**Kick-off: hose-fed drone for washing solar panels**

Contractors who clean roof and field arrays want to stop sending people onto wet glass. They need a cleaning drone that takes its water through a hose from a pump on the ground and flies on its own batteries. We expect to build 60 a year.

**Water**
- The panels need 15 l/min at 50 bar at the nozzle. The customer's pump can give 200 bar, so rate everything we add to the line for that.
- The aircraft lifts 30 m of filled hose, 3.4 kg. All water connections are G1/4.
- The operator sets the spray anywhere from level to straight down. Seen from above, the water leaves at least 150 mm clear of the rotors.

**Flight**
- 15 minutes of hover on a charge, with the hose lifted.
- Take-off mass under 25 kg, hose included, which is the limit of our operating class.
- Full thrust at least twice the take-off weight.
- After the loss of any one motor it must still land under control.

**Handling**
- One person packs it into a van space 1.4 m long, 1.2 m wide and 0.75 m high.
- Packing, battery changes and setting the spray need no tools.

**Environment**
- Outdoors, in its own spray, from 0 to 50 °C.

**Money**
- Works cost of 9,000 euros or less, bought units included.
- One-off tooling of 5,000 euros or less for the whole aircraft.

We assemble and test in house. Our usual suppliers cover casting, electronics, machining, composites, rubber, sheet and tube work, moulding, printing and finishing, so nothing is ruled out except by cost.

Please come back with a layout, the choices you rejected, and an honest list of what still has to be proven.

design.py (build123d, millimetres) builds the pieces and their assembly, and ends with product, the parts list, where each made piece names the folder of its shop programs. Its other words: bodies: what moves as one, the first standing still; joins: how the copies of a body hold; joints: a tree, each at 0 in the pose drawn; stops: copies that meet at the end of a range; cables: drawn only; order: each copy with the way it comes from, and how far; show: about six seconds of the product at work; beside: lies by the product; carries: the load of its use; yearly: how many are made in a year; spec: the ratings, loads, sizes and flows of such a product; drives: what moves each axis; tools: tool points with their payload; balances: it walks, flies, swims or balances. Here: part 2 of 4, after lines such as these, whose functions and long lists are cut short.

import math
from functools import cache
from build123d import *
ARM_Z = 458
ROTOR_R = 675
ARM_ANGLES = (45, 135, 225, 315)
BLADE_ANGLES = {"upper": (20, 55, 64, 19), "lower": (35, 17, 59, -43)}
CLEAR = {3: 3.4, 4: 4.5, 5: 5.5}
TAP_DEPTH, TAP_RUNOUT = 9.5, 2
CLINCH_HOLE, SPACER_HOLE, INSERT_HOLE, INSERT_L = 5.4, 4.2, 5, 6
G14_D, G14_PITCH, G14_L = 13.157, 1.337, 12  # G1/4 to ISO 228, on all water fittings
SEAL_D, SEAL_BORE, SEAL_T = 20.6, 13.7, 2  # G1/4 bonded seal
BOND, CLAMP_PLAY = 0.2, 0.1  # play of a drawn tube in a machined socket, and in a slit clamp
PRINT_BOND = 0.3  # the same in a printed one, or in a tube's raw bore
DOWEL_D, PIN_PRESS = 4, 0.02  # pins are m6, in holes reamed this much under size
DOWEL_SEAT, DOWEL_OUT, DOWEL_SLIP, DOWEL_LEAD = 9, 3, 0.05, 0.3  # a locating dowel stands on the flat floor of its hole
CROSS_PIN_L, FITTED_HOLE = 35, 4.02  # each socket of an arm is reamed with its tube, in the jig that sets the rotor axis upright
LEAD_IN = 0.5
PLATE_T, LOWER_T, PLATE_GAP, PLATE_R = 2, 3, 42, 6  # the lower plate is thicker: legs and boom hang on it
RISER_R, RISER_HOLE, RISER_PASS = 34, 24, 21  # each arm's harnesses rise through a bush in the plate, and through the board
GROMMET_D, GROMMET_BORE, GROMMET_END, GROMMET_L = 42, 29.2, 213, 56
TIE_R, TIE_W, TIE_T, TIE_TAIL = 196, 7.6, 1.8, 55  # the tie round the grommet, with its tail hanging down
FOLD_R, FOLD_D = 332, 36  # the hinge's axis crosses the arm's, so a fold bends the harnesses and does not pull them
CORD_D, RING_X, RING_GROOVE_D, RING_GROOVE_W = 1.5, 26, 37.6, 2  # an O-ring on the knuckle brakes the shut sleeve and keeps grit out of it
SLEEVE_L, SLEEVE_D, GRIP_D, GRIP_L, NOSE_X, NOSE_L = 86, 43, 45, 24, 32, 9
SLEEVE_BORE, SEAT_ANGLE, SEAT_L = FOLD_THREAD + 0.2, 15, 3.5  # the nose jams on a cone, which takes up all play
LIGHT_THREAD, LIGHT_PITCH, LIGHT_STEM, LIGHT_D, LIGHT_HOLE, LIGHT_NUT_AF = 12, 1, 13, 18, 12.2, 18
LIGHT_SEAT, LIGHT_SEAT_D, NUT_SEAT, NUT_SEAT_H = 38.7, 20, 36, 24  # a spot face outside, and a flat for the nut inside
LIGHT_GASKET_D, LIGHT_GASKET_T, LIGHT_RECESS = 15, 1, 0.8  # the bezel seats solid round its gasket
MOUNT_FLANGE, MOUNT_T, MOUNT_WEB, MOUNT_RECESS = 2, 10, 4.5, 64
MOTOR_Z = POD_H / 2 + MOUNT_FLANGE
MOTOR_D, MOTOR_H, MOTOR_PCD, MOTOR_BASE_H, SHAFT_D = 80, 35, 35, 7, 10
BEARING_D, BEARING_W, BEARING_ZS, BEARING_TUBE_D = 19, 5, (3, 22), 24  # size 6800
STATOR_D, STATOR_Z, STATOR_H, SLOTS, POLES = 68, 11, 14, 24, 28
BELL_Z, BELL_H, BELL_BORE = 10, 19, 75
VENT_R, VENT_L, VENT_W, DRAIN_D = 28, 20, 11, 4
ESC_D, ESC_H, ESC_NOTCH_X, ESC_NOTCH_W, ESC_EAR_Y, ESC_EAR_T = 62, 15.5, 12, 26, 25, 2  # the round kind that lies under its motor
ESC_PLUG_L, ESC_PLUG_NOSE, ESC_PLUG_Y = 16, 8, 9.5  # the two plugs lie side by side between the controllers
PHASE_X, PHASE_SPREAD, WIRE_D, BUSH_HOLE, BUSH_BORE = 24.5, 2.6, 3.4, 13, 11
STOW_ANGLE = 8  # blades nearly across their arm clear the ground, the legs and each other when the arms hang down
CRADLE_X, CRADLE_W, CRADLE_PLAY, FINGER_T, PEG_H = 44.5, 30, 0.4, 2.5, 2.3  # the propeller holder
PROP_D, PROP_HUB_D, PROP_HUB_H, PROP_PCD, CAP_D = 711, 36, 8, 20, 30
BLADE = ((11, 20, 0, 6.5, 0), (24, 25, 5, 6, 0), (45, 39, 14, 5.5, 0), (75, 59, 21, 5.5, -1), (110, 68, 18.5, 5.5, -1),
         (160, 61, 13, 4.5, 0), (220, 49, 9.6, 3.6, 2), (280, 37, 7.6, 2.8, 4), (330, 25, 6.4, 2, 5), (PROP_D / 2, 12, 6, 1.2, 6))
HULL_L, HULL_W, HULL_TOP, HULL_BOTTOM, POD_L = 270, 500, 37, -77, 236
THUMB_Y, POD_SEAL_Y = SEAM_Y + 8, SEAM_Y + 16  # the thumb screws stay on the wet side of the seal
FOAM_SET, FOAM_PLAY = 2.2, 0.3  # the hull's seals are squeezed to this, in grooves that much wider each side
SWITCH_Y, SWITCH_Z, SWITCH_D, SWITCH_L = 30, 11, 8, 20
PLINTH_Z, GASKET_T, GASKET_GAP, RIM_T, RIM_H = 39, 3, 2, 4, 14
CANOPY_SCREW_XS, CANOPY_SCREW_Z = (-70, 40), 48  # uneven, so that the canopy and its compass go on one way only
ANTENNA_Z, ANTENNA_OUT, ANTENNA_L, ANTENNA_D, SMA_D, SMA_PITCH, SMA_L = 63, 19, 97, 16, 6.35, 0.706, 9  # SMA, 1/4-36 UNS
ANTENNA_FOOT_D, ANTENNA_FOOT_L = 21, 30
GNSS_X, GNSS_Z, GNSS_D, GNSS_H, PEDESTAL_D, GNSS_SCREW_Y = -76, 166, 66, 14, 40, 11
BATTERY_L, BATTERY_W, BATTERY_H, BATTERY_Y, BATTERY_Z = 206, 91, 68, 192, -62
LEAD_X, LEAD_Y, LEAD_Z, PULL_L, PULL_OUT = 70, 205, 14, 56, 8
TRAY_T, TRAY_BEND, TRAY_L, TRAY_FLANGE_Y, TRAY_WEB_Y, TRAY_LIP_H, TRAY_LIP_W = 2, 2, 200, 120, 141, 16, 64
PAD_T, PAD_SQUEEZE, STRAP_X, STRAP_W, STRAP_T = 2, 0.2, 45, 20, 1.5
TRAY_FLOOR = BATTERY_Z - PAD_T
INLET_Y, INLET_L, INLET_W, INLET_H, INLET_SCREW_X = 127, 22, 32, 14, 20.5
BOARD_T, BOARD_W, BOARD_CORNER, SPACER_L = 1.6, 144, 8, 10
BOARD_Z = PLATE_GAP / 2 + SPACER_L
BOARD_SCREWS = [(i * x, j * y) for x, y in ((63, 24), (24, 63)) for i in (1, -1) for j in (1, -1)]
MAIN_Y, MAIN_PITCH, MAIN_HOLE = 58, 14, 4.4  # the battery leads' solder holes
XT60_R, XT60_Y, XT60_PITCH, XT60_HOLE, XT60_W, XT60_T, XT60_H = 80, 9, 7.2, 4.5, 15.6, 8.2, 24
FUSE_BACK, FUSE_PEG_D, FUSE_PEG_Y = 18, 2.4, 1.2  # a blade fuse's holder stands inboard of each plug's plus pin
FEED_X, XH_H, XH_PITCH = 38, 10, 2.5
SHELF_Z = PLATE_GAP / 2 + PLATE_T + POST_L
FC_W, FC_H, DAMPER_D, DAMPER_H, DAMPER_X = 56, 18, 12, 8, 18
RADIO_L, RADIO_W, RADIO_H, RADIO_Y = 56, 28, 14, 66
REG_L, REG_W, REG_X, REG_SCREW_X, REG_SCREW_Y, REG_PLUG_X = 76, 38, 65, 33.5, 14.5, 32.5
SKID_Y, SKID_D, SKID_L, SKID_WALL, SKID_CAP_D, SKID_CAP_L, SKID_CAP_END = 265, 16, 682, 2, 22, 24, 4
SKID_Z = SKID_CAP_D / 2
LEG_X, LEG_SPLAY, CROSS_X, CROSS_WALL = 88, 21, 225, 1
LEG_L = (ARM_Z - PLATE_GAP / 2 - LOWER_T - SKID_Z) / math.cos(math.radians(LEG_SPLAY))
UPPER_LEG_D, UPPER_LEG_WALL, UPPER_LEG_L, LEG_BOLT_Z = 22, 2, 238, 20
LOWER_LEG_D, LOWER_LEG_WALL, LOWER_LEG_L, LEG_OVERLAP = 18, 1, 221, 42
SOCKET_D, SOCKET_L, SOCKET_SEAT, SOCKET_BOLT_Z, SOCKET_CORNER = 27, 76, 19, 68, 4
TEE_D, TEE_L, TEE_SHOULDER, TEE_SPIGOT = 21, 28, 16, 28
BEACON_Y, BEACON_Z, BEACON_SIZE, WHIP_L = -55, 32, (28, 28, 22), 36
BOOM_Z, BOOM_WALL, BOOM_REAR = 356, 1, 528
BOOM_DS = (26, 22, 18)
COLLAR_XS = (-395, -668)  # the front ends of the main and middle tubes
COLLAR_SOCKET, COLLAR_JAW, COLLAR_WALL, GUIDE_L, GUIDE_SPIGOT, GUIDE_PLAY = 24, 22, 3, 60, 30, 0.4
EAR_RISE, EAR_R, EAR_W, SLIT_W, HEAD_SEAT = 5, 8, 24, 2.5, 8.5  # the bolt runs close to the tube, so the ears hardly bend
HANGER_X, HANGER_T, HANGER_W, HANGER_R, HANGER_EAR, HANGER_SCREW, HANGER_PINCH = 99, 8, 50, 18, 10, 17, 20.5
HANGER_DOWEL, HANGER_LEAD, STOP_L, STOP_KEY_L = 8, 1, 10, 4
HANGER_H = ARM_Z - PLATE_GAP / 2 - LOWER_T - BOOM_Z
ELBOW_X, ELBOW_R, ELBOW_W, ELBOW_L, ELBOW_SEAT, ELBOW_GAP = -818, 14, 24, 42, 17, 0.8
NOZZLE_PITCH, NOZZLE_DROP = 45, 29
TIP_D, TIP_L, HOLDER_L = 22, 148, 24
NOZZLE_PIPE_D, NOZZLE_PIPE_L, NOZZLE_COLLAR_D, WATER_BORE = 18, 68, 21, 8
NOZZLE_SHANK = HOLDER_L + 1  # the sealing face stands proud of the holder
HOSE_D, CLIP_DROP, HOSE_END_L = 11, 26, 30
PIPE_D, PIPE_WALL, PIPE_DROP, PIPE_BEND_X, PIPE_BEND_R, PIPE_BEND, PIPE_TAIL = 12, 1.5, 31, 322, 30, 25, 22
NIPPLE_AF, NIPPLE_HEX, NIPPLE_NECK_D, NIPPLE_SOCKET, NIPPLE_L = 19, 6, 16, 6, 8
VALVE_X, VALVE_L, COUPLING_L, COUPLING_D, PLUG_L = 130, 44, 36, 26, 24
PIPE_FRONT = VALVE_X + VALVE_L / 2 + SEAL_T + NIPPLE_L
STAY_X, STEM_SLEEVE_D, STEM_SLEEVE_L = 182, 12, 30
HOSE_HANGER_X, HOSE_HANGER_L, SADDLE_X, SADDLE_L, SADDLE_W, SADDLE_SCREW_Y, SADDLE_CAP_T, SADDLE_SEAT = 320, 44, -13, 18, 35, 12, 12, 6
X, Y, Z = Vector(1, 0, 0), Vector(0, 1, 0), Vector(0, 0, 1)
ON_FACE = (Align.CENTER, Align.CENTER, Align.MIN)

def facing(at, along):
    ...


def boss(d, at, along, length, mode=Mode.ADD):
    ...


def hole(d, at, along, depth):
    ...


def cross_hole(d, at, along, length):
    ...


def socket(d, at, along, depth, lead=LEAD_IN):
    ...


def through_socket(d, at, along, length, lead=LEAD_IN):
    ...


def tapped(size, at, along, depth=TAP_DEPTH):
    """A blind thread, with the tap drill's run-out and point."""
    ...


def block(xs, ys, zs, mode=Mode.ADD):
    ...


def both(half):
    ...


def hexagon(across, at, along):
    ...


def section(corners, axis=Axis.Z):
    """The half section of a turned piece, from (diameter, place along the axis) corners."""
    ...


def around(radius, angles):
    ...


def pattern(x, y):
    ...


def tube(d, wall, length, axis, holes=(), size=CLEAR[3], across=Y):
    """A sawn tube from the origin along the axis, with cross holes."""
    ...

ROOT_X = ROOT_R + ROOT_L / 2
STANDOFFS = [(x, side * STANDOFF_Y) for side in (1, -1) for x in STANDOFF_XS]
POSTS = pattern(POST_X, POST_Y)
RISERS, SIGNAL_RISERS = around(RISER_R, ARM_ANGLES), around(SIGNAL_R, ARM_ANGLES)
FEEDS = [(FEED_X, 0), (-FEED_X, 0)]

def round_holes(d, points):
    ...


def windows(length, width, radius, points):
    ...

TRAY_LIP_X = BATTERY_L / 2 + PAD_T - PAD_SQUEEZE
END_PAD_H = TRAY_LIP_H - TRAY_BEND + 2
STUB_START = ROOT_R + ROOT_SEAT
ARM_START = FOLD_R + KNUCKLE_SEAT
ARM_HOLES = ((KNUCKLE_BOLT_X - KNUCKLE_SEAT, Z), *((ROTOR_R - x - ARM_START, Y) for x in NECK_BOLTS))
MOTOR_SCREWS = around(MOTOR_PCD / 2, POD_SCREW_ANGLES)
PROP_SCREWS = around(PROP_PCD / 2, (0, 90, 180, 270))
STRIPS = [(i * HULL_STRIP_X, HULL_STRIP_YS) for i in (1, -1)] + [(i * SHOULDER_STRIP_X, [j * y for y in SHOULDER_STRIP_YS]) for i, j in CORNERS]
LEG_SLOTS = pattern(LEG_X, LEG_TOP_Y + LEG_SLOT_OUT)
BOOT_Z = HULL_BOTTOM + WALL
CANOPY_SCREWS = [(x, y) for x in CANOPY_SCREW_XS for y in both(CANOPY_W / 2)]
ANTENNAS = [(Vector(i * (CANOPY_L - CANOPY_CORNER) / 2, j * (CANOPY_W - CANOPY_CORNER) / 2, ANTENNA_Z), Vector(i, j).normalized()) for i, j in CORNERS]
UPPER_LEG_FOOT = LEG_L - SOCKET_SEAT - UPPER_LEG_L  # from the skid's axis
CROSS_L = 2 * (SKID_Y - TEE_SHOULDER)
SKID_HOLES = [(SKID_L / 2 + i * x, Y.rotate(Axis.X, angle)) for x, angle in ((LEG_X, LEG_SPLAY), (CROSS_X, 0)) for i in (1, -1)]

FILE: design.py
def make_skid():
    with BuildPart() as part:
        add(tube(SKID_D, SKID_WALL, SKID_L, X))
        for x, across in SKID_HOLES:
            cross_hole(CLEAR[3], X * x, across, SKID_D + 2)
    return part.part


def make_cross_tube():
    return tube(SKID_D, CROSS_WALL, CROSS_L, Y)


def tee(d, wall):
    """A ring on the skid, with a shouldered spigot along z that is bonded into a tube."""
    spigot, end = d - 2 * wall - PRINT_BOND, TEE_SHOULDER + TEE_SPIGOT
    with BuildPart() as part:
        boss(TEE_D, (-TEE_L / 2, 0, 0), X, TEE_L)
        chamfer(part.edges().filter_by(GeomType.CIRCLE), 1)
        revolve(section([(0, 0), (d, 0), (d, TEE_SHOULDER), (spigot, TEE_SHOULDER), (spigot, end - 1), (spigot - 2, end), (0, end)]), Axis.Z)
        through_socket(SKID_D + PRINT_BOND, (0, 0, 0), X, TEE_L)
    return part.part


def make_leg_tee():
    with BuildPart() as part:
        add(tee(LOWER_LEG_D, LOWER_LEG_WALL))
        cross_hole(CLEAR[3], (0, 0, 0), Y, TEE_D + 2)
    return part.part


def make_cross_tee():
    with BuildPart() as part:
        add(tee(SKID_D, CROSS_WALL))
        hole(CLEAR[3], (0, 0, 0), -Z, TEE_D)
        hole(2.3, (0, 0, 0), Z, TEE_SHOULDER + TEE_SPIGOT)  # pilot of the tapping screw
    return part.part


def make_beacon_bracket():
    with BuildPart() as part:
        boss(TEE_D, (0, -10, 0), Y, 20)
        block(both(3), both(8), (0, BEACON_Z - 1))
        block(both(BEACON_SIZE[0] / 2 - 1), both(BEACON_SIZE[1] / 2 - 1), (BEACON_Z - 3, BEACON_Z))
        through_socket(SKID_D + PRINT_BOND, (0, 0, 0), Y, 20)
    return part.part


# ================================================================ boom
HANGER_WINDOW, HANGER_WINDOW_Y = (36, 42, 8), 41


def hanger_outline():
    with BuildSketch() as sketch:
        with Locations((0, (HANGER_H - HANGER_EAR) / 2)):
            Rectangle(HANGER_W, HANGER_H + HANGER_EAR)
        Circle(HANGER_R)
        fillet(sketch.vertices().filter_by(lambda v: -HANGER_EAR - 1 < v.Y < 0 and abs(v.X) < HANGER_R), 3.5)
    return sketch.sketch


def make_boom_hanger():
    """A pinch clamp for the main tube; y is up."""
    with BuildPart() as part:
        with BuildSketch():
            add(hanger_outline())
            windows(*HANGER_WINDOW, [(0, HANGER_WINDOW_Y)])
        extrude(amount=HANGER_T / 2, both=True)
        through_socket(BOOM_DS[0] + CLAMP_PLAY, (0, 0, 0), Z, HANGER_T, HANGER_LEAD)
        block((0, HANGER_W), both(SLIT_W / 2), both(HANGER_T), Mode.SUBTRACT)
        hole(CLEAR[4], (HANGER_PINCH, 0, 0), -Y, HANGER_R)
        tapped(4, (HANGER_PINCH, SLIT_W / 2, 0), Y, TAP_DEPTH + 1)
        for x in both(HANGER_SCREW):
            tapped(4, (x, HANGER_H, 0), -Y)
        for x in both(HANGER_DOWEL):
            socket(DOWEL_D - PIN_PRESS, (x, HANGER_H, 0), -Y, DOWEL_SEAT, DOWEL_LEAD)
    return part.part


def make_boom_stop():
    """Bonded on the main tube: it stops on the front hanger, and its key enters the slit, so that the nozzle hangs plumb"""
    outside = BOOM_DS[0] + 2 * COLLAR_WALL
    with BuildPart() as part:
        boss(outside, (0, 0, 0), -X, STOP_L)
        block((-1, STOP_KEY_L), (BOOM_DS[0] / 2 + 2 * PRINT_BOND, outside / 2 - PRINT_BOND), both(SLIT_W / 2 - PRINT_BOND))
        chamfer(part.faces().sort_by(Axis.X)[-1].edges(), LEAD_IN)
        through_socket(BOOM_DS[0] + PRINT_BOND, (-STOP_L / 2, 0, 0), X, STOP_L, PRINT_BOND)
    return part.part


MAIN_L = BOOM_REAR - COLLAR_XS[0]
MIDDLE_L = COLLAR_XS[0] - COLLAR_XS[1]
OUTER_L = COLLAR_XS[1] - ELBOW_X - ELBOW_SEAT


def make_main_boom_tube():
    return tube(BOOM_DS[0], BOOM_WALL, MAIN_L, X)


def make_middle_boom_tube():
    return tube(BOOM_DS[1], BOOM_WALL, MIDDLE_L, X)


def make_outer_boom_tube():
    return tube(BOOM_DS[2], BOOM_WALL, OUTER_L, X)


def make_tip_tube():
    return tube(TIP_D, BOOM_WALL, TIP_L - ELBOW_SEAT, X)


def pinch_ears(x, d, slit, side=1):
    """Ears over a tube of diameter d, slit between two x, for an M5 bolt whose head is trapped on that side of y."""
    z = d / 2 + EAR_RISE
    boss(2 * EAR_R, (x, -EAR_W / 2, z), Y, EAR_W)
    block((x - EAR_R, x + EAR_R), both(EAR_W / 2), (0, z))
    block(slit, both(SLIT_W / 2), (0, z + EAR_R), Mode.SUBTRACT)
    cross_hole(CLEAR[5], (x, 0, z), Y, EAR_W)
    extrude(hexagon(8.3, (x, side * HEAD_SEAT, z), Y * side), EAR_W / 2 - HEAD_SEAT, mode=Mode.SUBTRACT)


def hose_clip(x, drop):
    """An open ring under the boom; the hose is pushed in from below and can slide."""
    block((x - 5, x + 5), both(3), (0, -drop))
    boss(HOSE_D + 6, (x - 5, 0, -drop), X, 10)
    through_socket(HOSE_D + 1.5, (x, 0, -drop), X, 10, 1)
    block((x - 5, x + 5), both(HOSE_D / 2 - 1), (-drop, -drop - HOSE_D), Mode.SUBTRACT)


COLLAR_BOLT_X, CLIP_X = -13, 12


def collar(outer, inner):
    with BuildPart() as part:
        boss(outer + 2 * COLLAR_WALL, (-COLLAR_JAW, 0, 0), X, COLLAR_JAW + COLLAR_SOCKET)
        chamfer(part.edges().filter_by(GeomType.CIRCLE), 1)
        pinch_ears(COLLAR_BOLT_X, inner, (-COLLAR_JAW, -3))
        block((-4.5, -3), both(outer), (0, outer), Mode.SUBTRACT)  # frees the jaws from the socket
        hose_clip(CLIP_X, CLIP_DROP)
        socket(outer + PRINT_BOND, (COLLAR_SOCKET, 0, 0), -X, COLLAR_SOCKET)
        through_socket(inner + PRINT_BOND, (-COLLAR_JAW / 2, 0, 0), X, COLLAR_JAW)
    return part.part


def make_large_collar():
    return collar(*BOOM_DS[:2])


def make_small_collar():
    return collar(*BOOM_DS[1:])


def guide_sizes(outer, inner):
    """Head, spigot, and the bores of each."""
    return outer - 2 * BOOM_WALL - GUIDE_PLAY, inner - 2 * BOOM_WALL - PRINT_BOND, outer - 6, inner - 6


GUIDE_HOLLOW = GUIDE_L - 10


def guide_outside(outer, inner):
    head, spigot, _, _ = guide_sizes(outer, inner)
    return [(spigot - 2, -GUIDE_SPIGOT), (spigot, 1 - GUIDE_SPIGOT), (spigot, 0), (head, 0), (head, GUIDE_L - 1), (head - 2, GUIDE_L)]


def guide(outer, inner):
    """The tail of a boom section: it runs in the next larger tube, carries the section's moment into it, and stops against its collar."""
    _, _, hollow, bore = guide_sizes(outer, inner)
    floor = GUIDE_L - GUIDE_HOLLOW
    with BuildPart() as part:
        revolve(section([*guide_outside(outer, inner), (hollow, GUIDE_L), (hollow, floor), (bore, floor), (bore, -GUIDE_SPIGOT)], Axis.X), Axis.X)
    return part.part


def make_large_guide():
    return guide(*BOOM_DS[:2])


def make_small_guide():
    return guide(*BOOM_DS[1:])


def elbow_half(way):
    """A half lap round the pivot, with its socket toward way * x; the shoulders meet after a quarter turn up or down."""
    boss(2 * ELBOW_R - 1, (0, way * ELBOW_GAP / 2, 0), Y * way, (ELBOW_W - ELBOW_GAP) / 2)
    block((0, way * ELBOW_R), (way * ELBOW_GAP / 2, way * ELBOW_W / 2), both(ELBOW_R - 0.5))
    block((way * ELBOW_R, way * (ELBOW_SEAT + 3)), both(ELBOW_W / 2), both(ELBOW_R))
    cross_hole(5 + PRINT_BOND, (0, 0, 0), Y, ELBOW_W)


ELBOW_BOLT_X, PIVOT_SEAT = ELBOW_L - EAR_R - 1, 9


def make_elbow_base():
    with BuildPart() as part:
        elbow_half(1)
        boss(BOOM_DS[2] + 7, (ELBOW_SEAT, 0, 0), X, ELBOW_L - ELBOW_SEAT)
        pinch_ears(ELBOW_BOLT_X, BOOM_DS[2], (ELBOW_SEAT + 3, ELBOW_L), -1)  # its wing nut stands on the side away from the small collar's
        socket(BOOM_DS[2] + PRINT_BOND, (ELBOW_L, 0, 0), -X, ELBOW_L - ELBOW_SEAT)
        extrude(hexagon(8.3, (0, PIVOT_SEAT, 0), Y), ELBOW_W, mode=Mode.SUBTRACT)
    return part.part


def make_elbow_arm():
    with BuildPart() as part:
        elbow_half(-1)
        boss(TIP_D + 5, (1 - ELBOW_SEAT, 0, 0), -X, ELBOW_L + 1 - ELBOW_SEAT)
        socket(TIP_D + PRINT_BOND, (-ELBOW_L, 0, 0), X, ELBOW_L - ELBOW_SEAT)
    return part.part


def make_friction_washer():
    with BuildPart() as part:
        with BuildSketch():
            Circle(ELBOW_R - 1)
            round_holes(CLEAR[5], [(0, 0)])
        extrude(amount=1)
    return part.part


HOLDER_BOLT_X = EAR_R + 1


def make_nozzle_holder():
    with BuildPart() as part:
        boss(TIP_D + 2 * COLLAR_WALL, (0, 0, 0), X, HOLDER_L)
        boss(NOZZLE_PIPE_D + 5, (0, 0, -NOZZLE_DROP), X, HOLDER_L)
        block((0, HOLDER_L), both(5), (0, -NOZZLE_DROP))
        pinch_ears(HOLDER_BOLT_X, TIP_D, (0, HOLDER_L))
        through_socket(TIP_D + PRINT_BOND, (HOLDER_L / 2, 0, 0), X, HOLDER_L)
        socket(NOZZLE_PIPE_D + PRINT_BOND, (0, 0, -NOZZLE_DROP), X, HOLDER_L)
    return part.part


NOZZLE_PIPE_OUTSIDE = [(NOZZLE_PIPE_D - 0.4, 0), (NOZZLE_PIPE_D, 0.2), (NOZZLE_PIPE_D, NOZZLE_SHANK), (NOZZLE_COLLAR_D, NOZZLE_SHANK), (NOZZLE_COLLAR_D, NOZZLE_SHANK + 12),
                       (NOZZLE_PIPE_D - 1, NOZZLE_SHANK + 20), (NOZZLE_PIPE_D - 1, NOZZLE_PIPE_L - 0.5), (NOZZLE_PIPE_D - 2, NOZZLE_PIPE_L)]
G14_CORE, PORT_THREAD, PORT_DEPTH = 11.8, 14.5, 17.5


def make_nozzle_pipe():
    """G1/4 female at both ends; a spanner on its hexagon keeps the fittings' torque off the holder."""
    port = [(G14_D, 0), (G14_D, PORT_THREAD), (G14_CORE, PORT_THREAD), (G14_CORE, PORT_DEPTH), (WATER_BORE, PORT_DEPTH + 1.14)]
    with BuildPart() as part:
        revolve(section([*NOZZLE_PIPE_OUTSIDE, *[(d, NOZZLE_PIPE_L - z) for d, z in port], *port[::-1]]), Axis.Z)
        extrude(hexagon(NIPPLE_AF, (0, 0, 0), Z), NOZZLE_PIPE_L, mode=Mode.INTERSECT)
    return part.part


HOSE_BOLT_X, LINER_T = 12, 1.5
SADDLE_BORE = PIPE_D + 2 * 0.8 * LINER_T  # the cap seats solid, and squeezes the liner by a fifth


def saddle(x, length):
    """The upper half of a pipe clamp under a ring on the boom, and the ring's bore."""
    face, xs = -PIPE_DROP, (x - SADDLE_L / 2, x + SADDLE_L / 2)
    block(xs, both(8), (0, face))
    block(xs, both(SADDLE_W / 2), (face + INSERT_L + 4, face))
    through_socket(BOOM_DS[0] + PRINT_BOND, (0, 0, 0), X, length)
    cross_hole(SADDLE_BORE, (0, 0, -PIPE_DROP), X, HOSE_HANGER_L)
    for y in both(SADDLE_SCREW_Y):
        hole(INSERT_HOLE, (x, y, face), Z, INSERT_L + 1.5)


def make_hose_hanger():
    """Clamped on the boom's tail, it carries the inlet pipe and with it the weight of the riser hose."""
    with BuildPart() as ring:
        boss(BOOM_DS[0] + 2 * COLLAR_WALL, (-HOSE_HANGER_L / 2, 0, 0), X, HOSE_HANGER_L)
        chamfer(ring.edges().filter_by(GeomType.CIRCLE), 1)
        pinch_ears(HOSE_BOLT_X, BOOM_DS[0], both(HOSE_HANGER_L / 2))
    with BuildPart() as part:
        add(ring.part, rotation=(-90, 0, 0))
        saddle(SADDLE_X, HOSE_HANGER_L)
    return part.part


def make_pipe_stay():
    """Holds the inlet pipe next to the valve, so that hand and hose bend neither pipe nor saddle."""
    with BuildPart() as part:
        boss(BOOM_DS[0] + 2 * COLLAR_WALL, (-SADDLE_L / 2, 0, 0), X, SADDLE_L)
        saddle(0, SADDLE_L)
    return part.part


def make_saddle_cap():
    with BuildPart() as part:
        with BuildSketch():
            RectangleRounded(SADDLE_L, SADDLE_W, 3)
        extrude(amount=-SADDLE_CAP_T)
        cross_hole(SADDLE_BORE, (0, 0, 0), X, SADDLE_L)
        for y in both(SADDLE_SCREW_Y):
            hole(CLEAR[4], (0, y, 0), -Z, SADDLE_CAP_T)
            hole(8.5, (0, y, -SADDLE_SEAT), -Z, SADDLE_CAP_T)
    return part.part


PIPE_RUN = PIPE_BEND_X - PIPE_FRONT
PIPE_WAY = X.rotate(Axis.Y, PIPE_BEND)
PIPE_KNEE = Vector(PIPE_RUN, 0, -PIPE_BEND_R) + Z.rotate(Axis.Y, PIPE_BEND) * PIPE_BEND_R
PIPE_END = PIPE_KNEE + PIPE_WAY * PIPE_TAIL


def make_inlet_pipe():
    with BuildPart() as part:
        with BuildLine():
            Line((0, 0, 0), (PIPE_RUN, 0, 0))
            TangentArc((PIPE_RUN, 0, 0), PIPE_KNEE, tangent=X)
            Line(PIPE_KNEE, PIPE_END)
        with BuildSketch(Plane.YZ):
            Circle(PIPE_D / 2)
            Circle(PIPE_D / 2 - PIPE_WALL, mode=Mode.SUBTRACT)
        sweep()
    return part.part


NIPPLE_RELIEF_D, NIPPLE_RELIEF_W, NIPPLE_BORE = 11.2, 2.5, 7


def make_pipe_nipple():
    """G1/4 male, socket-welded to the inlet pipe, whose end lies at z = 0."""
    start, end = NIPPLE_L - NIPPLE_HEX, NIPPLE_L + G14_L
    with BuildPart() as part:
        revolve(section([(PIPE_D + BOND, -NIPPLE_SOCKET), (NIPPLE_NECK_D, -NIPPLE_SOCKET), (NIPPLE_NECK_D, NIPPLE_L), (NIPPLE_RELIEF_D, NIPPLE_L),
                         (NIPPLE_RELIEF_D, NIPPLE_L + NIPPLE_RELIEF_W), (G14_D, NIPPLE_L + NIPPLE_RELIEF_W), (G14_D, end - 1), (G14_D - 2, end), (NIPPLE_BORE, end),
                         (NIPPLE_BORE, 0), (PIPE_D + BOND, 0)]), Axis.Z)
        extrude(hexagon(NIPPLE_AF, (0, 0, start), Z), NIPPLE_HEX)
        hole(NIPPLE_BORE, (0, 0, 0), Z, end)
    return part.part


# ================================================================ circuit boards
XT60S = [Rot(0, 0, a) * Pos(XT60_R, y) for a in ARM_ANGLES for y in both(XT60_Y)]
XT60_PINS = [tuple((at * Pos(0, y)).position)[:2] for at in XT60S for y in both(XT60_PITCH / 2)]
FUSES = [at * Pos(-FUSE_BACK, -XT60_PITCH / 2) for at in XT60S]
MAIN_PINS = pattern(MAIN_PITCH / 2, MAIN_Y)
BOARD_SCREW_HOLE = 3.2


def make_power_board():
    with BuildPart() as part:
        with BuildSketch():
            RectangleRounded(BOARD_W, BOARD_W, BOARD_CORNER)
            round_holes(RISER_PASS, RISERS)
            round_holes(BOARD_SCREW_HOLE, BOARD_SCREWS)
            round_holes(XT60_HOLE, XT60_PINS)
            round_holes(MAIN_HOLE, MAIN_PINS)
            round_holes(FUSE_PEG_D, [at * Pos(0, -FUSE_PEG_Y) for at in FUSES])
        extrude(amount=BOARD_T)
    return part.part


def make_regulator_board():
    with BuildPart() as part:
        with BuildSketch():
            RectangleRounded(REG_L, REG_W, 3)
            round_holes(BOARD_SCREW_HOLE, pattern(REG_SCREW_X, REG_SCREW_Y))
        extrude(amount=BOARD_T)
    return part.part


# ================================================================ bought units
def make_motor_base():
    top = BEARING_ZS[1] + BEARING_W
    with BuildPart() as part:
        revolve(section([(BEARING_D, 0), (MOTOR_D - 4, 0), (MOTOR_D, 2), (MOTOR_D, BELL_Z - 1), (BELL_BORE, BELL_Z - 1), (BELL_BORE, 3), (MOTOR_PCD + 9, 3), (MOTOR_PCD + 9, MOTOR_BASE_H),
                         (BEARING_TUBE_D + 3, MOTOR_BASE_H), (BEARING_TUBE_D + 3, STATOR_Z), (BEARING_TUBE_D, STATOR_Z), (BEARING_TUBE_D, top), (BEARING_D, top), (BEARING_D, BEARING_ZS[1]),
                         (BEARING_D - 2, BEARING_ZS[1]), (BEARING_D - 2, BEARING_ZS[0] + BEARING_W), (BEARING_D, BEARING_ZS[0] + BEARING_W)]), Axis.Z)
        for x, y in MOTOR_SCREWS:
            hole(4, (x, y, 0), Z, MOTOR_BASE_H)
        hole(BUSH_HOLE, (PHASE_X, 0, 0), Z, MOTOR_BASE_H)
        for x, y in around(1, range(30, 360, 60)):  # the cup drains outward
            hole(DRAIN_D, (x * STATOR_D / 2, y * STATOR_D / 2, 3 + DRAIN_D / 2), Vector(x, y), MOTOR_D / 4)
    return part.part


def make_motor_stator():
    with BuildPart() as part:
        with BuildSketch(Plane.XY.offset(STATOR_Z)):
            Circle(21)
            with PolarLocations(STATOR_D / 2 - 7.1, SLOTS):
                Rectangle(14, 2.6)
            round_holes(BEARING_TUBE_D, [(0, 0)])
        extrude(amount=STATOR_H)
        with Locations((0, 0, STATOR_Z + STATOR_H / 2)), PolarLocations(STATOR_D / 2 - 6.5, SLOTS):
            Box(10, 5.4, STATOR_H + 5)  # the coils
    return part.part


def make_motor_bearing():
    return tube(BEARING_D, (BEARING_D - SHAFT_D - 0.04) / 2, BEARING_W, Z)


def make_motor_bell():
    with BuildPart() as part:
        add(tube(MOTOR_D, (MOTOR_D - BELL_BORE) / 2, BELL_H, Z).moved(Pos(0, 0, BELL_Z)))
        with Locations((0, 0, STATOR_Z + STATOR_H / 2)), PolarLocations(STATOR_D / 2 + 2.25, POLES):
            Box(3.5, 6, STATOR_H)  # the magnets
    return part.part


def make_motor_hub():
    """The bell's vented cap, with the shaft, its retaining collar and the propeller's pilot."""
    rim, inner = BELL_Z + BELL_H, BEARING_ZS[1] + BEARING_W
    with BuildPart() as part:
        revolve(section([(0, 1), (SHAFT_D + 3, 1), (SHAFT_D + 3, BEARING_ZS[0] - 0.05), (SHAFT_D, BEARING_ZS[0] - 0.05), (SHAFT_D, inner), (SHAFT_D + 3, inner), (SHAFT_D + 3, inner + 1),
                         (PROP_HUB_D - 6, inner + 1), (PROP_HUB_D + 2, MOTOR_H - 3), (BELL_BORE - 4, rim + 1.5), (BELL_BORE, rim), (MOTOR_D, rim), (MOTOR_D, rim + 2), (MOTOR_D - 4, rim + 4),
                         (PROP_HUB_D, MOTOR_H), (SHAFT_D, MOTOR_H), (SHAFT_D, MOTOR_H + 5), (SHAFT_D - 1, MOTOR_H + 5.5), (0, MOTOR_H + 5.5)]), Axis.Z)
        with BuildSketch(Plane.XY.offset(rim)):
            with PolarLocations(VENT_R, 6, start_angle=90 + STOW_ANGLE):
                SlotOverall(VENT_L, VENT_W, rotation=90)
        extrude(amount=MOTOR_H - rim, mode=Mode.SUBTRACT)
        for x, y in PROP_SCREWS:
            hole(3, (x, y, MOTOR_H), -Z, MOTOR_H - inner - 1)
    return part.part


def aerofoil(r, chord, angle, thickness, rise):
    """A blade's section at radius r; the leading edge points to +y."""
    stations = ((0.05, 0.55), (0.3, 1), (0.65, 0.72), (1, 0.12))  # share of the chord, share of the thickness
    camber = 0.035 * chord * min(r / 75, 1)
    upper, lower = ([((0.35 - s) * chord, side * t * thickness / 2 + camber * 4 * s * (1 - s) - camber / 2) for s, t in stations] for side in (1, -1))
    plane = Plane((r, 0, PROP_HUB_H / 2 + rise), x_dir=Y.rotate(Axis.X, angle), z_dir=X)
    with BuildSketch(plane) as sketch:
        with BuildLine():
            Spline(*upper[::-1], (0.35 * chord, -camber / 2), *lower)
            Line(lower[-1], upper[-1])
        make_face()
    return sketch.sketch


@cache
def make_propeller_ccw():
    """Turns anticlockwise, seen from above."""
    with BuildPart() as blade:
        loft([aerofoil(*row) for row in BLADE])
    with BuildPart() as part:
        boss(PROP_HUB_D, (0, 0, 0), Z, PROP_HUB_H)
        with PolarLocations(0, 2):
            add(blade.part)
        hole(SHAFT_D + 0.05, (0, 0, 0), Z, PROP_HUB_H)
        for x, y in PROP_SCREWS:
            hole(CLEAR[3], (x, y, 0), Z, PROP_HUB_H)
    return part.part


def make_propeller_cw():
    with BuildPart() as part:
        mirror(make_propeller_ccw(), Plane.XZ)
    return part.part


def case(length, width, height, radius, edge=1):
    with BuildPart() as part:
        with BuildSketch():
            RectangleRounded(length, width, radius)
        extrude(amount=height)
        chamfer(part.edges().group_by(Axis.Z)[-1], edge)
    return part.part


ESC_PLUG = Vector(0, -ESC_PLUG_Y, MOTOR_Z - MOUNT_WEB)  # in the pod's middle plane


def make_speed_controller():
    """Potted with its input capacitors. The notch clears the phase leads and the position light."""
    with BuildPart() as part:
        boss(ESC_D, (0, 0, 0), Z, ESC_H)
        chamfer(part.edges().filter_by(GeomType.CIRCLE), LEAD_IN)
        block((ESC_NOTCH_X, ESC_D), both(ESC_NOTCH_W / 2), (0, ESC_H), Mode.SUBTRACT)
        for y in both(ESC_EAR_Y):
            hole(CLEAR[3], (0, y, 0), Z, ESC_EAR_T)
            hole(7.5, (0, y, ESC_EAR_T), Z, ESC_H)
        block((0, ESC_NOTCH_X), (ESC_PLUG.Y - XT60_W / 2 - 1, ESC_PLUG.Y + XT60_W / 2 + 1), (ESC_H, ESC_PLUG.Z + XT60_T / 2))
        plug_nose(0, Mode.SUBTRACT)
    return part.part


def plug_nose(grip, mode):
    with Locations(ESC_PLUG):
        Box(ESC_PLUG_NOSE, XT60_W - 2 + grip, XT60_T - 2, align=(Align.MIN, Align.CENTER, Align.CENTER), mode=mode)


def make_controller_plug():
    """Power and signal in one shell; the bevelled side is the key."""
    with BuildPart() as part:
        with Locations(ESC_PLUG):
            Box(ESC_PLUG_L, XT60_W, XT60_T, align=(Align.MAX, Align.CENTER, Align.CENTER))
        chamfer(part.edges().filter_by(Axis.X).group_by(Axis.Y)[-1], 1.5)
        plug_nose(0.04, Mode.ADD)
    return part.part


def make_position_light():
    with BuildPart() as part:
        revolve(section([(0, -LIGHT_STEM), (LIGHT_THREAD, -LIGHT_STEM), (LIGHT_THREAD, LIGHT_RECESS), (LIGHT_GASKET_D + 1, LIGHT_RECESS), (LIGHT_GASKET_D + 1, 0), (LIGHT_D, 0), (LIGHT_D, 2.5),
                         (LIGHT_D - 3, 2.5), (LIGHT_D - 3, 4), (0, 4)]), Axis.Z)
        fillet(part.edges().sort_by(Axis.Z)[-1], 1.2)
    return part.part


def make_battery():
    with BuildPart() as part:
        Box(BATTERY_L, BATTERY_W, BATTERY_H, align=ON_FACE)
        fillet(part.edges(), 3)
        y = LEAD_Y - BATTERY_Y
        block((LEAD_X, LEAD_X + 22), (y - 13, y + 13), (BATTERY_H, LEAD_Z - BATTERY_Z + 6))  # the leads leave the management board here
        with BuildSketch(Plane.XY.offset(BATTERY_H / 2)), Locations((0, BATTERY_W / 2)):  # the pull loop
            RectangleRounded(PULL_L, 2 * PULL_OUT, 4)
            RectangleRounded(PULL_L - 2 * STRAP_T, 2 * (PULL_OUT - STRAP_T), 4 - STRAP_T, mode=Mode.SUBTRACT)
        extrude(amount=STRAP_W / 2, both=True)
    return part.part


def make_battery_strap():
    height = BATTERY_H + PAD_T + TRAY_T
    with BuildPart() as part:
        with BuildSketch(Plane.YZ):
            with Locations((0, BATTERY_H - height / 2)):
                RectangleRounded(BATTERY_W + 2 * STRAP_T, height + 2 * STRAP_T, STRAP_T)
                Rectangle(BATTERY_W, height, mode=Mode.SUBTRACT)
        extrude(amount=STRAP_W / 2, both=True)
    return part.part


PLUG_NOSE = (both(INLET_W / 2 - 2), both(INLET_H / 2 - 1.5))


def make_battery_socket():
    with BuildPart() as part:
        block(both(INLET_W / 2), both(INLET_L / 2), both(INLET_H / 2))
        block(both(INLET_SCREW_X + 4), both(5), (0, INLET_H / 2))
        block(PLUG_NOSE[0], (0, INLET_L / 2), PLUG_NOSE[1], Mode.SUBTRACT)
        for x in both(INLET_SCREW_X):
            hole(3, (x, 0, 0), Z, INLET_H / 2)
    return part.part


def make_battery_plug():
    with BuildPart() as part:
        block(both(INLET_W / 2), (INLET_L / 2, INLET_L / 2 + PLUG_L), both(INLET_H / 2))
        chamfer(part.edges().filter_by(Axis.Y), 2)
        block(both(PLUG_NOSE[0][1] + 0.02), (0, INLET_L / 2), PLUG_NOSE[1])
    return part.part


def make_motor_plug():
    """An XT60 socket with its plug in it; the bevelled side, the minus pole, is the key."""
    with BuildPart() as part:
        Box(XT60_T, XT60_W, XT60_H, align=ON_FACE)
        chamfer(part.edges().filter_by(Axis.Z).group_by(Axis.Y)[-1], 2.4)
        for y in both(XT60_PITCH / 2):
            boss(XT60_HOLE - 0.2, (0, y, 0), -Z, BOARD_T + 1.5)
    return part.part


def xh_pair(poles):
    """A JST XH header with its plug in it."""
    return case(5.8, 2.4 + poles * XH_PITCH, XH_H, 0.5, 0.4)


def make_flight_controller():
    with BuildPart() as part:
        add(case(FC_W, FC_W, FC_H, 8, 2))
    return part.part


def make_damper():
    with BuildPart() as part:
        revolve(section([(0, 0), (DAMPER_D, 0), (DAMPER_D, 2), (DAMPER_D - 4, DAMPER_H / 2), (DAMPER_D, DAMPER_H - 2), (DAMPER_D, DAMPER_H), (0, DAMPER_H)]), Axis.Z)
    return part.part


def make_radio():
    return case(RADIO_L, RADIO_W, RADIO_H, 3)


def make_gnss_receiver():
    with BuildPart() as part:
        revolve(section([(0, 0), (GNSS_D - 8, 0), (GNSS_D, 3), (GNSS_D, GNSS_H - 6), (GNSS_D - 20, GNSS_H), (0, GNSS_H)]), Axis.Z)
        for y in both(GNSS_SCREW_Y):
            hole(3, (0, y, 0), Z, 8)
    return part.part


def make_antenna():
    """A stick on a right-angle SMA bulkhead; x points out of the wall."""
    with BuildPart() as part:
        stick = section([(0, -ANTENNA_FOOT_D / 2), (ANTENNA_FOOT_D, -ANTENNA_FOOT_D / 2), (ANTENNA_FOOT_D, ANTENNA_FOOT_L), (ANTENNA_D, ANTENNA_FOOT_L + 12), (ANTENNA_D, ANTENNA_L), (0, ANTENNA_L)])
        revolve(stick.moved(Pos(ANTENNA_OUT, 0)), Axis((ANTENNA_OUT, 0, 0), Z))
        fillet(part.faces().filter_by(Axis.Z).edges(), 4)
        boss(ANTENNA_D - 4, (0, 0, 0), X, ANTENNA_OUT)
        boss(SMA_D, (0, 0, 0), -X, SMA_L)
    return part.part


def make_arming_switch():
    with BuildPart() as part:
        revolve(section([(0, -SWITCH_L), (6, -SWITCH_L), (6, -10), (SWITCH_D, -10), (SWITCH_D, 0), (12, 0), (12, 1), (10, 2), (7, 2), (7, 3), (0, 3)]), Axis.Z)
    return part.part


def make_beacon():
    with BuildPart() as part:
        add(case(*BEACON_SIZE, 5, 2))
        boss(3.5, (-8, -8, BEACON_SIZE[2]), Z, WHIP_L)
    return part.part


def end_cap(outside, tube_d):
    with BuildPart() as part:
        boss(outside, (0, 0, SKID_CAP_END), -Z, SKID_CAP_L)
        fillet(part.edges().sort_by(Axis.Z)[-1], 4)
        chamfer(part.edges().sort_by(Axis.Z)[0], 1)
        hole(tube_d - 0.6, (0, 0, 0), -Z, SKID_CAP_L)
    return part.part


def make_skid_cap():
    return end_cap(SKID_CAP_D, SKID_D)


def make_boom_cap():
    return end_cap(BOOM_DS[0] + 5, BOOM_DS[0])

def make_tube_plug():
    with BuildPart() as part:
        bore = TIP_D - 2 * BOOM_WALL
        revolve(section([(0, 0), (bore - 5, 0), (bore - 5, -10), (bore - 1, -10), (bore + 0.6, -8), (bore + 0.6, 0), (TIP_D, 0), (TIP_D, 1), (TIP_D - 3, 2.5), (0, 2.5)]), Axis.Z)
    return part.part


def make_cable_bush():
    return ring(BUSH_BORE, (BUSH_HOLE + 0.4, -MOUNT_WEB - 3, 0), (BUSH_HOLE + 1.6, 0, 1))


PHASE_HOLES = around(PHASE_SPREAD, (0, 120, 240))


def make_phase_seal():
    """Pressed into the motor plate and the motor's base, it grips each of the three phase leads."""
    with BuildPart() as part:
        add(ring(0, (BUSH_HOLE + 0.4, -MOUNT_WEB - 3, 0), (BUSH_HOLE + 1.6, 0, 1)))
        for x, y in PHASE_HOLES:
            cross_hole(WIRE_D, (x, y, 0), Z, 4 * MOUNT_WEB)
    return part.part


def make_grommet_tie():
    with BuildPart() as part:
        boss(GROMMET_D + 2 * TIE_T, (-TIE_W / 2, 0, 0), X, TIE_W)
        block(both(TIE_W / 2 + 2), both(4.5), (0, -GROMMET_D / 2 - 9))
        block(both(TIE_W / 2), both(TIE_T / 2), (0, -TIE_TAIL))
        chamfer(part.edges().filter_by(Axis.Y).group_by(Axis.Z)[0], 2)
        cross_hole(GROMMET_D - 0.4, (0, 0, 0), X, 2 * TIE_W)
    return part.part


def make_riser_bush():
    return ring(RISER_PASS, (RISER_HOLE + 1.4, -PLATE_T - 1, -PLATE_T), (RISER_HOLE + 0.5, -PLATE_T, 0), (RISER_HOLE + 3, 0, 1))


def make_pipe_liner():
    """Flanged at both ends."""
    d, end = PIPE_D + 2 * LINER_T, SADDLE_L / 2
    return ring(PIPE_D - 0.3, (d + 3, -end - LINER_T, -end), (d, -end, end), (d + 3, end, end + LINER_T))


def make_sleeve_ring():
    with BuildPart() as part:
        Torus((RING_GROOVE_D + SLEEVE_BORE) / 4, CORD_D / 2)
    return part.part


def make_hose_end():
    """G1/4 male with a crimped ferrule; the thread points to -z."""
    with BuildPart() as part:
        revolve(section([(0, -G14_L), (G14_D, -G14_L), (G14_D, 0), (15, 0), (15, HOSE_END_L - 1), (13, HOSE_END_L), (0, HOSE_END_L)]), Axis.Z)
        extrude(hexagon(NIPPLE_AF, (0, 0, 0), Z), NIPPLE_HEX)
        hole(6, (0, 0, -G14_L), Z, G14_L + HOSE_END_L)
    return part.part


NOZZLE_L, ORIFICE_D = 20, 1.8


def make_fan_nozzle():
    with BuildPart() as part:
        revolve(section([(6, -G14_L), (G14_D, -G14_L), (G14_D, 0), (12, 0), (12, NOZZLE_L - 1), (10, NOZZLE_L), (ORIFICE_D, NOZZLE_L), (ORIFICE_D, NOZZLE_L - 4), (6, NOZZLE_L - 7)]), Axis.Z)
        extrude(hexagon(14, (0, 0, 0), Z), 8)
        hole(6, (0, 0, 0), Z, 8)
        with BuildSketch(Plane.XZ):  # the vee that spreads the jet across the flight path
            Polygon((0, NOZZLE_L - 3), (1.5, NOZZLE_L), (-1.5, NOZZLE_L), align=None)
        extrude(amount=7, both=True, mode=Mode.SUBTRACT)
    return part.part


BALL_D, STEM_D, VALVE_AF = 14, 6, 21


def make_valve_body():
    with BuildPart() as part:
        extrude(hexagon(VALVE_AF, (-VALVE_L / 2, 0, 0), X), VALVE_L)
        boss(STEM_D + 6, (0, 0, 0), Y, 15)
        for way in (1, -1):
            hole(G14_D, (way * VALVE_L / 2, 0, 0), X * -way, G14_L + 1)
        cross_hole(NIPPLE_BORE, (0, 0, 0), X, VALVE_L)
        cross_hole(BALL_D + 0.06, (0, 0, 0), Y, BALL_D + 0.06)
        hole(STEM_D + 0.06, (0, 0, 0), Y, VALVE_AF)
    return part.part


def make_valve_plug():
    """The bored plug with its stem and butterfly handle, which lies along the pipe when it is open."""
    with BuildPart() as part:
        boss(BALL_D, (0, -BALL_D / 2, 0), Y, BALL_D)
        boss(STEM_D, (0, 0, 0), Y, 18)
        boss(STEM_D + 6, (0, 15.5, 0), Y, 6)
        block(both(15), (16.5, 25), both(1.5))
        cross_hole(NIPPLE_BORE, (0, 0, 0), X, BALL_D + 2)
    return part.part


def make_coupling_socket():
    with BuildPart() as part:
        revolve(section([(G14_D, 0), (18, 0), (18, 10), (COUPLING_D - 2, 10), (COUPLING_D, 12), (COUPLING_D, 18), (COUPLING_D - 3, 20), (COUPLING_D - 3, 28), (COUPLING_D, 30),
                         (COUPLING_D, COUPLING_L), (12, COUPLING_L), (12, 18), (NIPPLE_BORE, 18), (NIPPLE_BORE, G14_L + 1), (G14_D, G14_L + 1)]), Axis.Z)
        extrude(hexagon(19, (0, 0, 0), Z), 9)
        hole(G14_D, (0, 0, 0), Z, 9)
    return part.part


def make_coupling_plug():
    with BuildPart() as part:
        revolve(section([(6, 18), (12, 18), (12, COUPLING_L), (15, COUPLING_L), (15, COUPLING_L + PLUG_L - 1), (13, COUPLING_L + PLUG_L), (6, COUPLING_L + PLUG_L)]), Axis.Z)
    return part.part


def make_thumb_screw():
    with BuildPart() as part:
        revolve(section([(0, -8), (4, -8), (4, 0), (15.2, 0), (16, 0.4), (16, 3.1), (15.2, 3.5), (0, 3.5)]), Axis.Z)
    return part.part


# ================================================================ standard parts
def screw(head, d, length, key):
    """head: the (diameter, height) corners of its outline."""
    with BuildPart() as part:
        revolve(section([(0, -length), (d, -length), (d, min(z for _, z in head)), *head, (0, head[-1][1])]), Axis.Z)
        extrude(hexagon(key, (0, 0, head[-1][1]), -Z), 0.33 * d, mode=Mode.SUBTRACT)
    return part.part


@cache
def button_screw(d, length):
    return screw([(1.9 * d, 0), (1.9 * d, 0.08 * d), (1.5 * d, 0.35 * d), (0.85 * d, 0.55 * d)], d, length, {3: 2, 4: 2.5}[d])


@cache
def cap_screw(d, length):
    return screw([(1.5 * d + 1, 0), (1.5 * d + 1, d)], d, length, {3: 2.5, 4: 3}[d])


def countersunk_screw(length):
    return screw([(4.04, -2.48), (8.96, 0)], 4, length, 2.5)


SHOULDER_THREAD_L = 7


def shoulder_screw():
    with BuildPart() as part:
        add(screw([(7, 0), (7, 3)], 3, CROSS_PIN_L + SHOULDER_THREAD_L, 2))
        boss(DOWEL_D - 0.02, (0, 0, 0), -Z, CROSS_PIN_L)
    return part.part


@cache
def dowel(length):
    with BuildPart() as part:
        boss(DOWEL_D, (0, 0, 0), Z, length)
        chamfer(part.edges().filter_by(GeomType.CIRCLE), 0.4)
    return part.part


def tapping_screw(length):
    return screw([(5.5, 0), (5.5, 1.4), (3.6, 2.4)], 2.9, length, 2)


@cache
def hex_bolt(length):
    with BuildPart() as part:
        extrude(hexagon(8, (0, 0, 0), Z), 3.5)
        boss(5, (0, 0, 0), -Z, length)
    return part.part


@cache
def nut(d, across, height, insert=0):
    with BuildPart() as part:
        extrude(hexagon(across, (0, 0, 0), Z), height)
        boss(across - 0.4, (0, 0, 0), Z, height + insert)
        hole(d, (0, 0, 0), Z, height + insert)
    return part.part


def wing_nut():
    with BuildPart() as part:
        Cone(5, 4, 6.5, align=ON_FACE)
        with BuildSketch(Plane.XZ):
            Polygon((3, 2), (4.7, 2.3), (9.5, 6), (12.5, 11.5), (8.5, 13), (3, 6.5), align=None)
            mirror(about=Plane.YZ)
        extrude(amount=1, both=True)
        hole(5, (0, 0, 0), Z, 13)
    return part.part


def ring(*steps):
    """A turned ring from its bore and (diameter, from, to) steps."""
    bore, *steps = steps
    with BuildPart() as part:
        for d, z0, z1 in steps:
            boss(d, (0, 0, z0), Z, z1 - z0)
        if bore:
            cross_hole(bore, (0, 0, 0), Z, 100)
    return part.part


# ================================================================ where the copies lie
CENTRE = Pos(0, 0, ARM_Z)
ARMS = [CENTRE * Rot(0, 0, a) for a in ARM_ANGLES]
SIDES = [CENTRE, CENTRE * Rot(0, 0, 180)]
FLIP = Rot(180, 0, 0)
LOWER_Z, UPPER_Z = -PLATE_GAP / 2 - LOWER_T, PLATE_GAP / 2  # undersides of the plates


def each(outer, *inner):
    return [a * b for a in outer for b in inner]


def up(points, z):
    return [CENTRE * Pos(x, y, z) for x, y in points]


def down(points, z):
    return [place * FLIP for place in up(points, z)]


def bolt(at, along, width):
    """The places of a cross bolt and of its nut."""
    return facing(Vector(at) + along * (width / 2), along), facing(Vector(at) - along * (width / 2), -along)


def pinch(x, d, side=1, sleeve=0):
    """The places of the bolt, washer and wing nut in a pair of pinch ears."""
    at, head = Vector(x, 0, d / 2 + EAR_RISE), Y * side
    seat = at - head * (EAR_W / 2 + sleeve)
    return facing(at + head * HEAD_SEAT, head), facing(seat, -head), Location(Plane(seat - head, x_dir=Z, z_dir=-head))


FOLDS = each(ARMS, Pos(FOLD_R, 0, 0))
PODS = each(ARMS, Pos(ROTOR_R, 0, 0))
MOTORS = each(PODS, Pos(0, 0, MOTOR_Z), FLIP * Pos(0, 0, MOTOR_Z))  # upper, lower, upper, ...
SPUN = [pod * Rot(0, 0, BLADE_ANGLES[deck][k] - ARM_ANGLES[k]) for k, pod in enumerate(PODS) for deck in ("upper", "lower")]
ROTORS = [at * (FLIP if n % 2 else Location()) * Pos(0, 0, MOTOR_Z) for n, at in enumerate(SPUN)]
HUBS = [at * Pos(0, 0, -MOTOR_Z - MOTOR_H - PROP_HUB_H if n % 2 else MOTOR_Z + MOTOR_H) for n, at in enumerate(SPUN)]
CLOCKWISE, ANTICLOCKWISE = (0, 3, 4, 7), (1, 2, 5, 6)  # rotors, seen from above
CAPS = each(ROTORS, Pos(0, 0, MOTOR_H + PROP_HUB_H))
CONTROLLERS = each(MOTORS, Pos(0, 0, -MOUNT_WEB) * FLIP)
ARM_BOLTS = [bolt((ARM_START + x, 0, 0), across, CROSS_PIN_L) for x, across in ARM_HOLES]

SKIDS = [Rot(0, 0, a) * Pos(0, SKID_Y, SKID_Z) for a in (0, 180)]
LEGS = each(SKIDS, *(Pos(x, 0, 0) * Rot(LEG_SPLAY, 0, 0) for x in both(LEG_X)))  # z runs up the leg from the skid
OUTWARD = (-X, X, -X, X)
SOCKET_BOLTS = [[leg * p for p in bolt((0, 0, LEG_L - SOCKET_BOLT_Z), out, SOCKET_D)] for leg, out in zip(LEGS, OUTWARD)]
LEG_BOLTS = [[leg * p for p in bolt((0, 0, UPPER_LEG_FOOT + LEG_BOLT_Z), out, UPPER_LEG_D)] for leg, out in zip(LEGS, OUTWARD)]
TEE_BOLTS = [[leg * p for p in bolt((0, 0, 0), Y, TEE_D)] for leg in LEGS]
CROSS_TEES = [Pos(x, side * SKID_Y, SKID_Z) * Rot(side * 90, 0, 0) for x in (CROSS_X, -CROSS_X) for side in (1, -1)]
BEACON = Pos(CROSS_X, BEACON_Y, SKID_Z)

HANGERS = [Location(Plane((x, 0, BOOM_Z), x_dir=Y, z_dir=X)) for x in (HANGER_X, -HANGER_X)]
COLLARS = [Pos(x, 0, BOOM_Z) for x in COLLAR_XS]
ELBOW = Pos(ELBOW_X, 0, BOOM_Z)
TIP = ELBOW * Rot(0, -NOZZLE_PITCH, 0)
HOLDER = TIP * Pos(-TIP_L, 0, 0)
JET = HOLDER * Pos(NOZZLE_SHANK, 0, -NOZZLE_DROP) * Rot(0, -90, 0)  # z runs with the water
HOSE_HANGER = Pos(HOSE_HANGER_X, 0, BOOM_Z)
STAY = Pos(STAY_X, 0, BOOM_Z)
SADDLES = [HOSE_HANGER * Pos(SADDLE_X, 0, -PIPE_DROP), STAY * Pos(0, 0, -PIPE_DROP)]
PIPE = Pos(PIPE_FRONT, 0, BOOM_Z - PIPE_DROP)
NIPPLES = [PIPE * Rot(0, -90, 0), PIPE * Pos(PIPE_END) * Rot(0, 90 + PIPE_BEND, 0)]
COUPLING = NIPPLES[1] * Pos(0, 0, NIPPLE_L + SEAL_T)
VALVE = Pos(VALVE_X, 0, BOOM_Z - PIPE_DROP)
HOSE_ENDS = each([VALVE * Pos(-VALVE_L / 2, 0, 0) * Rot(0, -90, 0), JET * FLIP], Pos(0, 0, SEAL_T))
PINCHES = [[at * p for p in pinch(*ears)] for at, *ears in ((COLLARS[0], COLLAR_BOLT_X, BOOM_DS[1]), (COLLARS[1], COLLAR_BOLT_X, BOOM_DS[2]), (ELBOW, ELBOW_BOLT_X, BOOM_DS[2], -1),
                                                            (HOLDER, HOLDER_BOLT_X, TIP_D))]
PINCHES.append(each([HOSE_HANGER * Rot(-90, 0, 0)], *pinch(HOSE_BOLT_X, BOOM_DS[0], sleeve=STEM_SLEEVE_L)))
PIVOT = [ELBOW * facing((0, PIVOT_SEAT, 0), Y), ELBOW * facing((0, -ELBOW_W / 2, 0), -Y), ELBOW * Location(Plane((0, -ELBOW_W / 2 - 1, 0), x_dir=Z, z_dir=-Y))]

SHELF_TOP = SHELF_Z + PLATE_T
REGULATORS = each(SIDES, Pos(REG_X, 0, SHELF_Z + SPACER_L) * Rot(0, 0, 90))
INLETS = each(SIDES, Pos(0, INLET_Y, LEAD_Z))
BATTERIES = each(SIDES, Pos(0, BATTERY_Y, BATTERY_Z))
THUMBS = each(SIDES, Pos(0, THUMB_Y, HULL_TOP), Pos(0, THUMB_Y, HULL_BOTTOM) * FLIP)
CANOPY_HEADS = [CENTRE * facing((x, y, CANOPY_SCREW_Z), Y * math.copysign(1, y)) for x, y in CANOPY_SCREWS]
SWITCH = CENTRE * Location(Plane((HULL_L / 2, SWITCH_Y, SWITCH_Z), x_dir=Y, z_dir=X))

PLACES = {
    "Lower plate": up([(0, 0)], LOWER_Z),
    "Upper plate": up([(0, 0)], UPPER_Z),
    "Standoff": up(STANDOFFS, -PLATE_GAP / 2),
    "Battery tray": SIDES,
    "Battery pad": each(BATTERIES, Pos(0, 2, -PAD_T)),
    "End pad": each(SIDES, *(Location(Plane((way * TRAY_LIP_X, BATTERY_Y, TRAY_FLOOR + TRAY_BEND + END_PAD_H / 2), x_dir=Y, z_dir=X * -way)) for way in (1, -1))),
    "Battery": BATTERIES,
    "Battery strap": each(BATTERIES, *(Pos(x, 0, 0) for x in both(STRAP_X))),
    "Battery socket": INLETS,
    "Battery plug": INLETS,
    "Power board": up([(0, 0)], BOARD_Z),
    "Motor plug": each(up([(0, 0)], BOARD_Z + BOARD_T), *XT60S),
    "Lead plug": each(SIDES, Pos(FEED_X, 0, BOARD_Z + BOARD_T)) + each(REGULATORS, Pos(-REG_PLUG_X, 0, BOARD_T)),
    "Avionics plug": each(REGULATORS, Pos(REG_PLUG_X, 0, BOARD_T)),
    "Shelf post": up(POSTS, UPPER_Z + PLATE_T),
    "Avionics shelf": up([(0, 0)], SHELF_Z),
    "Regulator board": REGULATORS,
    "Damper": up(pattern(DAMPER_X, DAMPER_X), SHELF_TOP),
    "Flight controller": up([(0, 0)], SHELF_TOP + DAMPER_H),
    "Control receiver": up([(0, RADIO_Y)], SHELF_TOP),
    "Telemetry radio": up([(0, -RADIO_Y)], SHELF_TOP),
    "Belly": [CENTRE],
    "Deck": [CENTRE],
    "Hull gasket": up([(x, 0) for x, _ in STRIPS[:2]], -FOAM_SET),
    "Shoulder gasket": up([(x, sum(ys) / 2) for x, ys in STRIPS[2:]], -FOAM_SET),
    "Leg boot": each(SIDES, *(Pos(x, y, BOOT_Z) for x, y in LEG_SLOTS[1::-1])),
    "Pod seal": each(SIDES, Location(Plane((0, POD_SEAL_Y - GASKET_T / 2, (HULL_TOP + HULL_BOTTOM) / 2), x_dir=X, z_dir=Y))),
    "Pod cover": SIDES,
    "Canopy gasket": up([(0, 0)], PLINTH_Z),
    "Canopy": [CENTRE],
    "Receiver gasket": up([(GNSS_X, 0)], GNSS_Z - GASKET_GAP),
    "GNSS receiver": up([(GNSS_X, 0)], GNSS_Z),
    "Antenna": [CENTRE * Location(Plane(at, x_dir=out, z_dir=Z)) for at, out in ANTENNAS],
    "Arming switch": [SWITCH],
    "Arm root": each(ARMS, Pos(ROOT_X, 0, 0)),
    "Stub tube": each(ARMS, Pos(STUB_START, 0, 0)),
    "Root grommet": each(ARMS, Pos(GROMMET_END, 0, 0) * Rot(0, 0, 180)),
    "Grommet tie": each(ARMS, Pos(TIE_R, 0, 0)),
    "Stop ferrule": each(ARMS, Pos(GROMMET_END, 0, 0)),
    "Fold fork": FOLDS,
    "Sleeve ring": each(FOLDS, facing((RING_X, 0, 0), X)),
    "Lock sleeve": each(FOLDS, Pos(NOSE_X - SLEEVE_L, 0, 0)),
    "Fold knuckle": FOLDS,
    "Arm tube": each(ARMS, Pos(ARM_START, 0, 0)),
    "Motor pod": PODS,
    "Motor plate": MOTORS,
    "Speed controller": CONTROLLERS,
    "Controller plug": CONTROLLERS,
    "Riser bush": up(RISERS, UPPER_Z + PLATE_T) + up(SIGNAL_RISERS, SHELF_TOP),
    "Cable bush": up(FEEDS, SHELF_TOP),
    "Phase seal": each(MOTORS, Pos(PHASE_X, 0, -MOUNT_WEB) * FLIP),
    "Light gasket": each(PODS, facing((LIGHT_SEAT, 0, 0), X)),
    "Position light": each(PODS, facing((LIGHT_SEAT, 0, 0), X)),
    "Motor base": MOTORS,
    "Motor stator": MOTORS,
    "Motor bearing": each(MOTORS, *(Pos(0, 0, z) for z in BEARING_ZS)),
    "Motor bell": ROTORS,
    "Motor hub": ROTORS,
    "Propeller CW": [HUBS[n] for n in CLOCKWISE],
    "Propeller CCW": [HUBS[n] for n in ANTICLOCKWISE],
    "Propeller cap": CAPS,
    "Propeller holder": [Location(Plane((x, SKID_Y - 100, CRADLE_X), x_dir=-Z, z_dir=Y)) for x in range(-60, 61, 40)],  # taken off, on the ground
    "Leg socket": each(LEGS, Pos(0, 0, LEG_L)),
    "Upper leg": each(LEGS, Pos(0, 0, UPPER_LEG_FOOT)),
    "Lower leg": each(LEGS, Pos(0, 0, TEE_SHOULDER)),
    "Leg tee": LEGS,
    "Skid": each(SKIDS, Pos(-SKID_L / 2, 0, 0)),
    "Cross tee": CROSS_TEES,
    "Cross tube": [Pos(x, -CROSS_L / 2, SKID_Z) for x in (CROSS_X, -CROSS_X)],
    "Skid cap": each(SKIDS, *(facing(X * (way * SKID_L / 2), X * way) for way in (1, -1))),
    "Beacon bracket": [BEACON],
    "Remote ID beacon": [BEACON * Pos(0, 0, BEACON_Z)],
    "Boom hanger": HANGERS,
    "Main boom tube": COLLARS[:1],
    "Boom stop": [Pos(-HANGER_X - HANGER_T / 2, 0, BOOM_Z)],
    "Boom cap": [facing((BOOM_REAR, 0, BOOM_Z), X)],
    "Large collar": COLLARS[:1],
    "Large guide": COLLARS[:1],
    "Middle boom tube": COLLARS[1:],
    "Small collar": COLLARS[1:],
    "Small guide": COLLARS[1:],
    "Outer boom tube": [ELBOW * Pos(ELBOW_SEAT, 0, 0)],
    "Elbow base": [ELBOW],
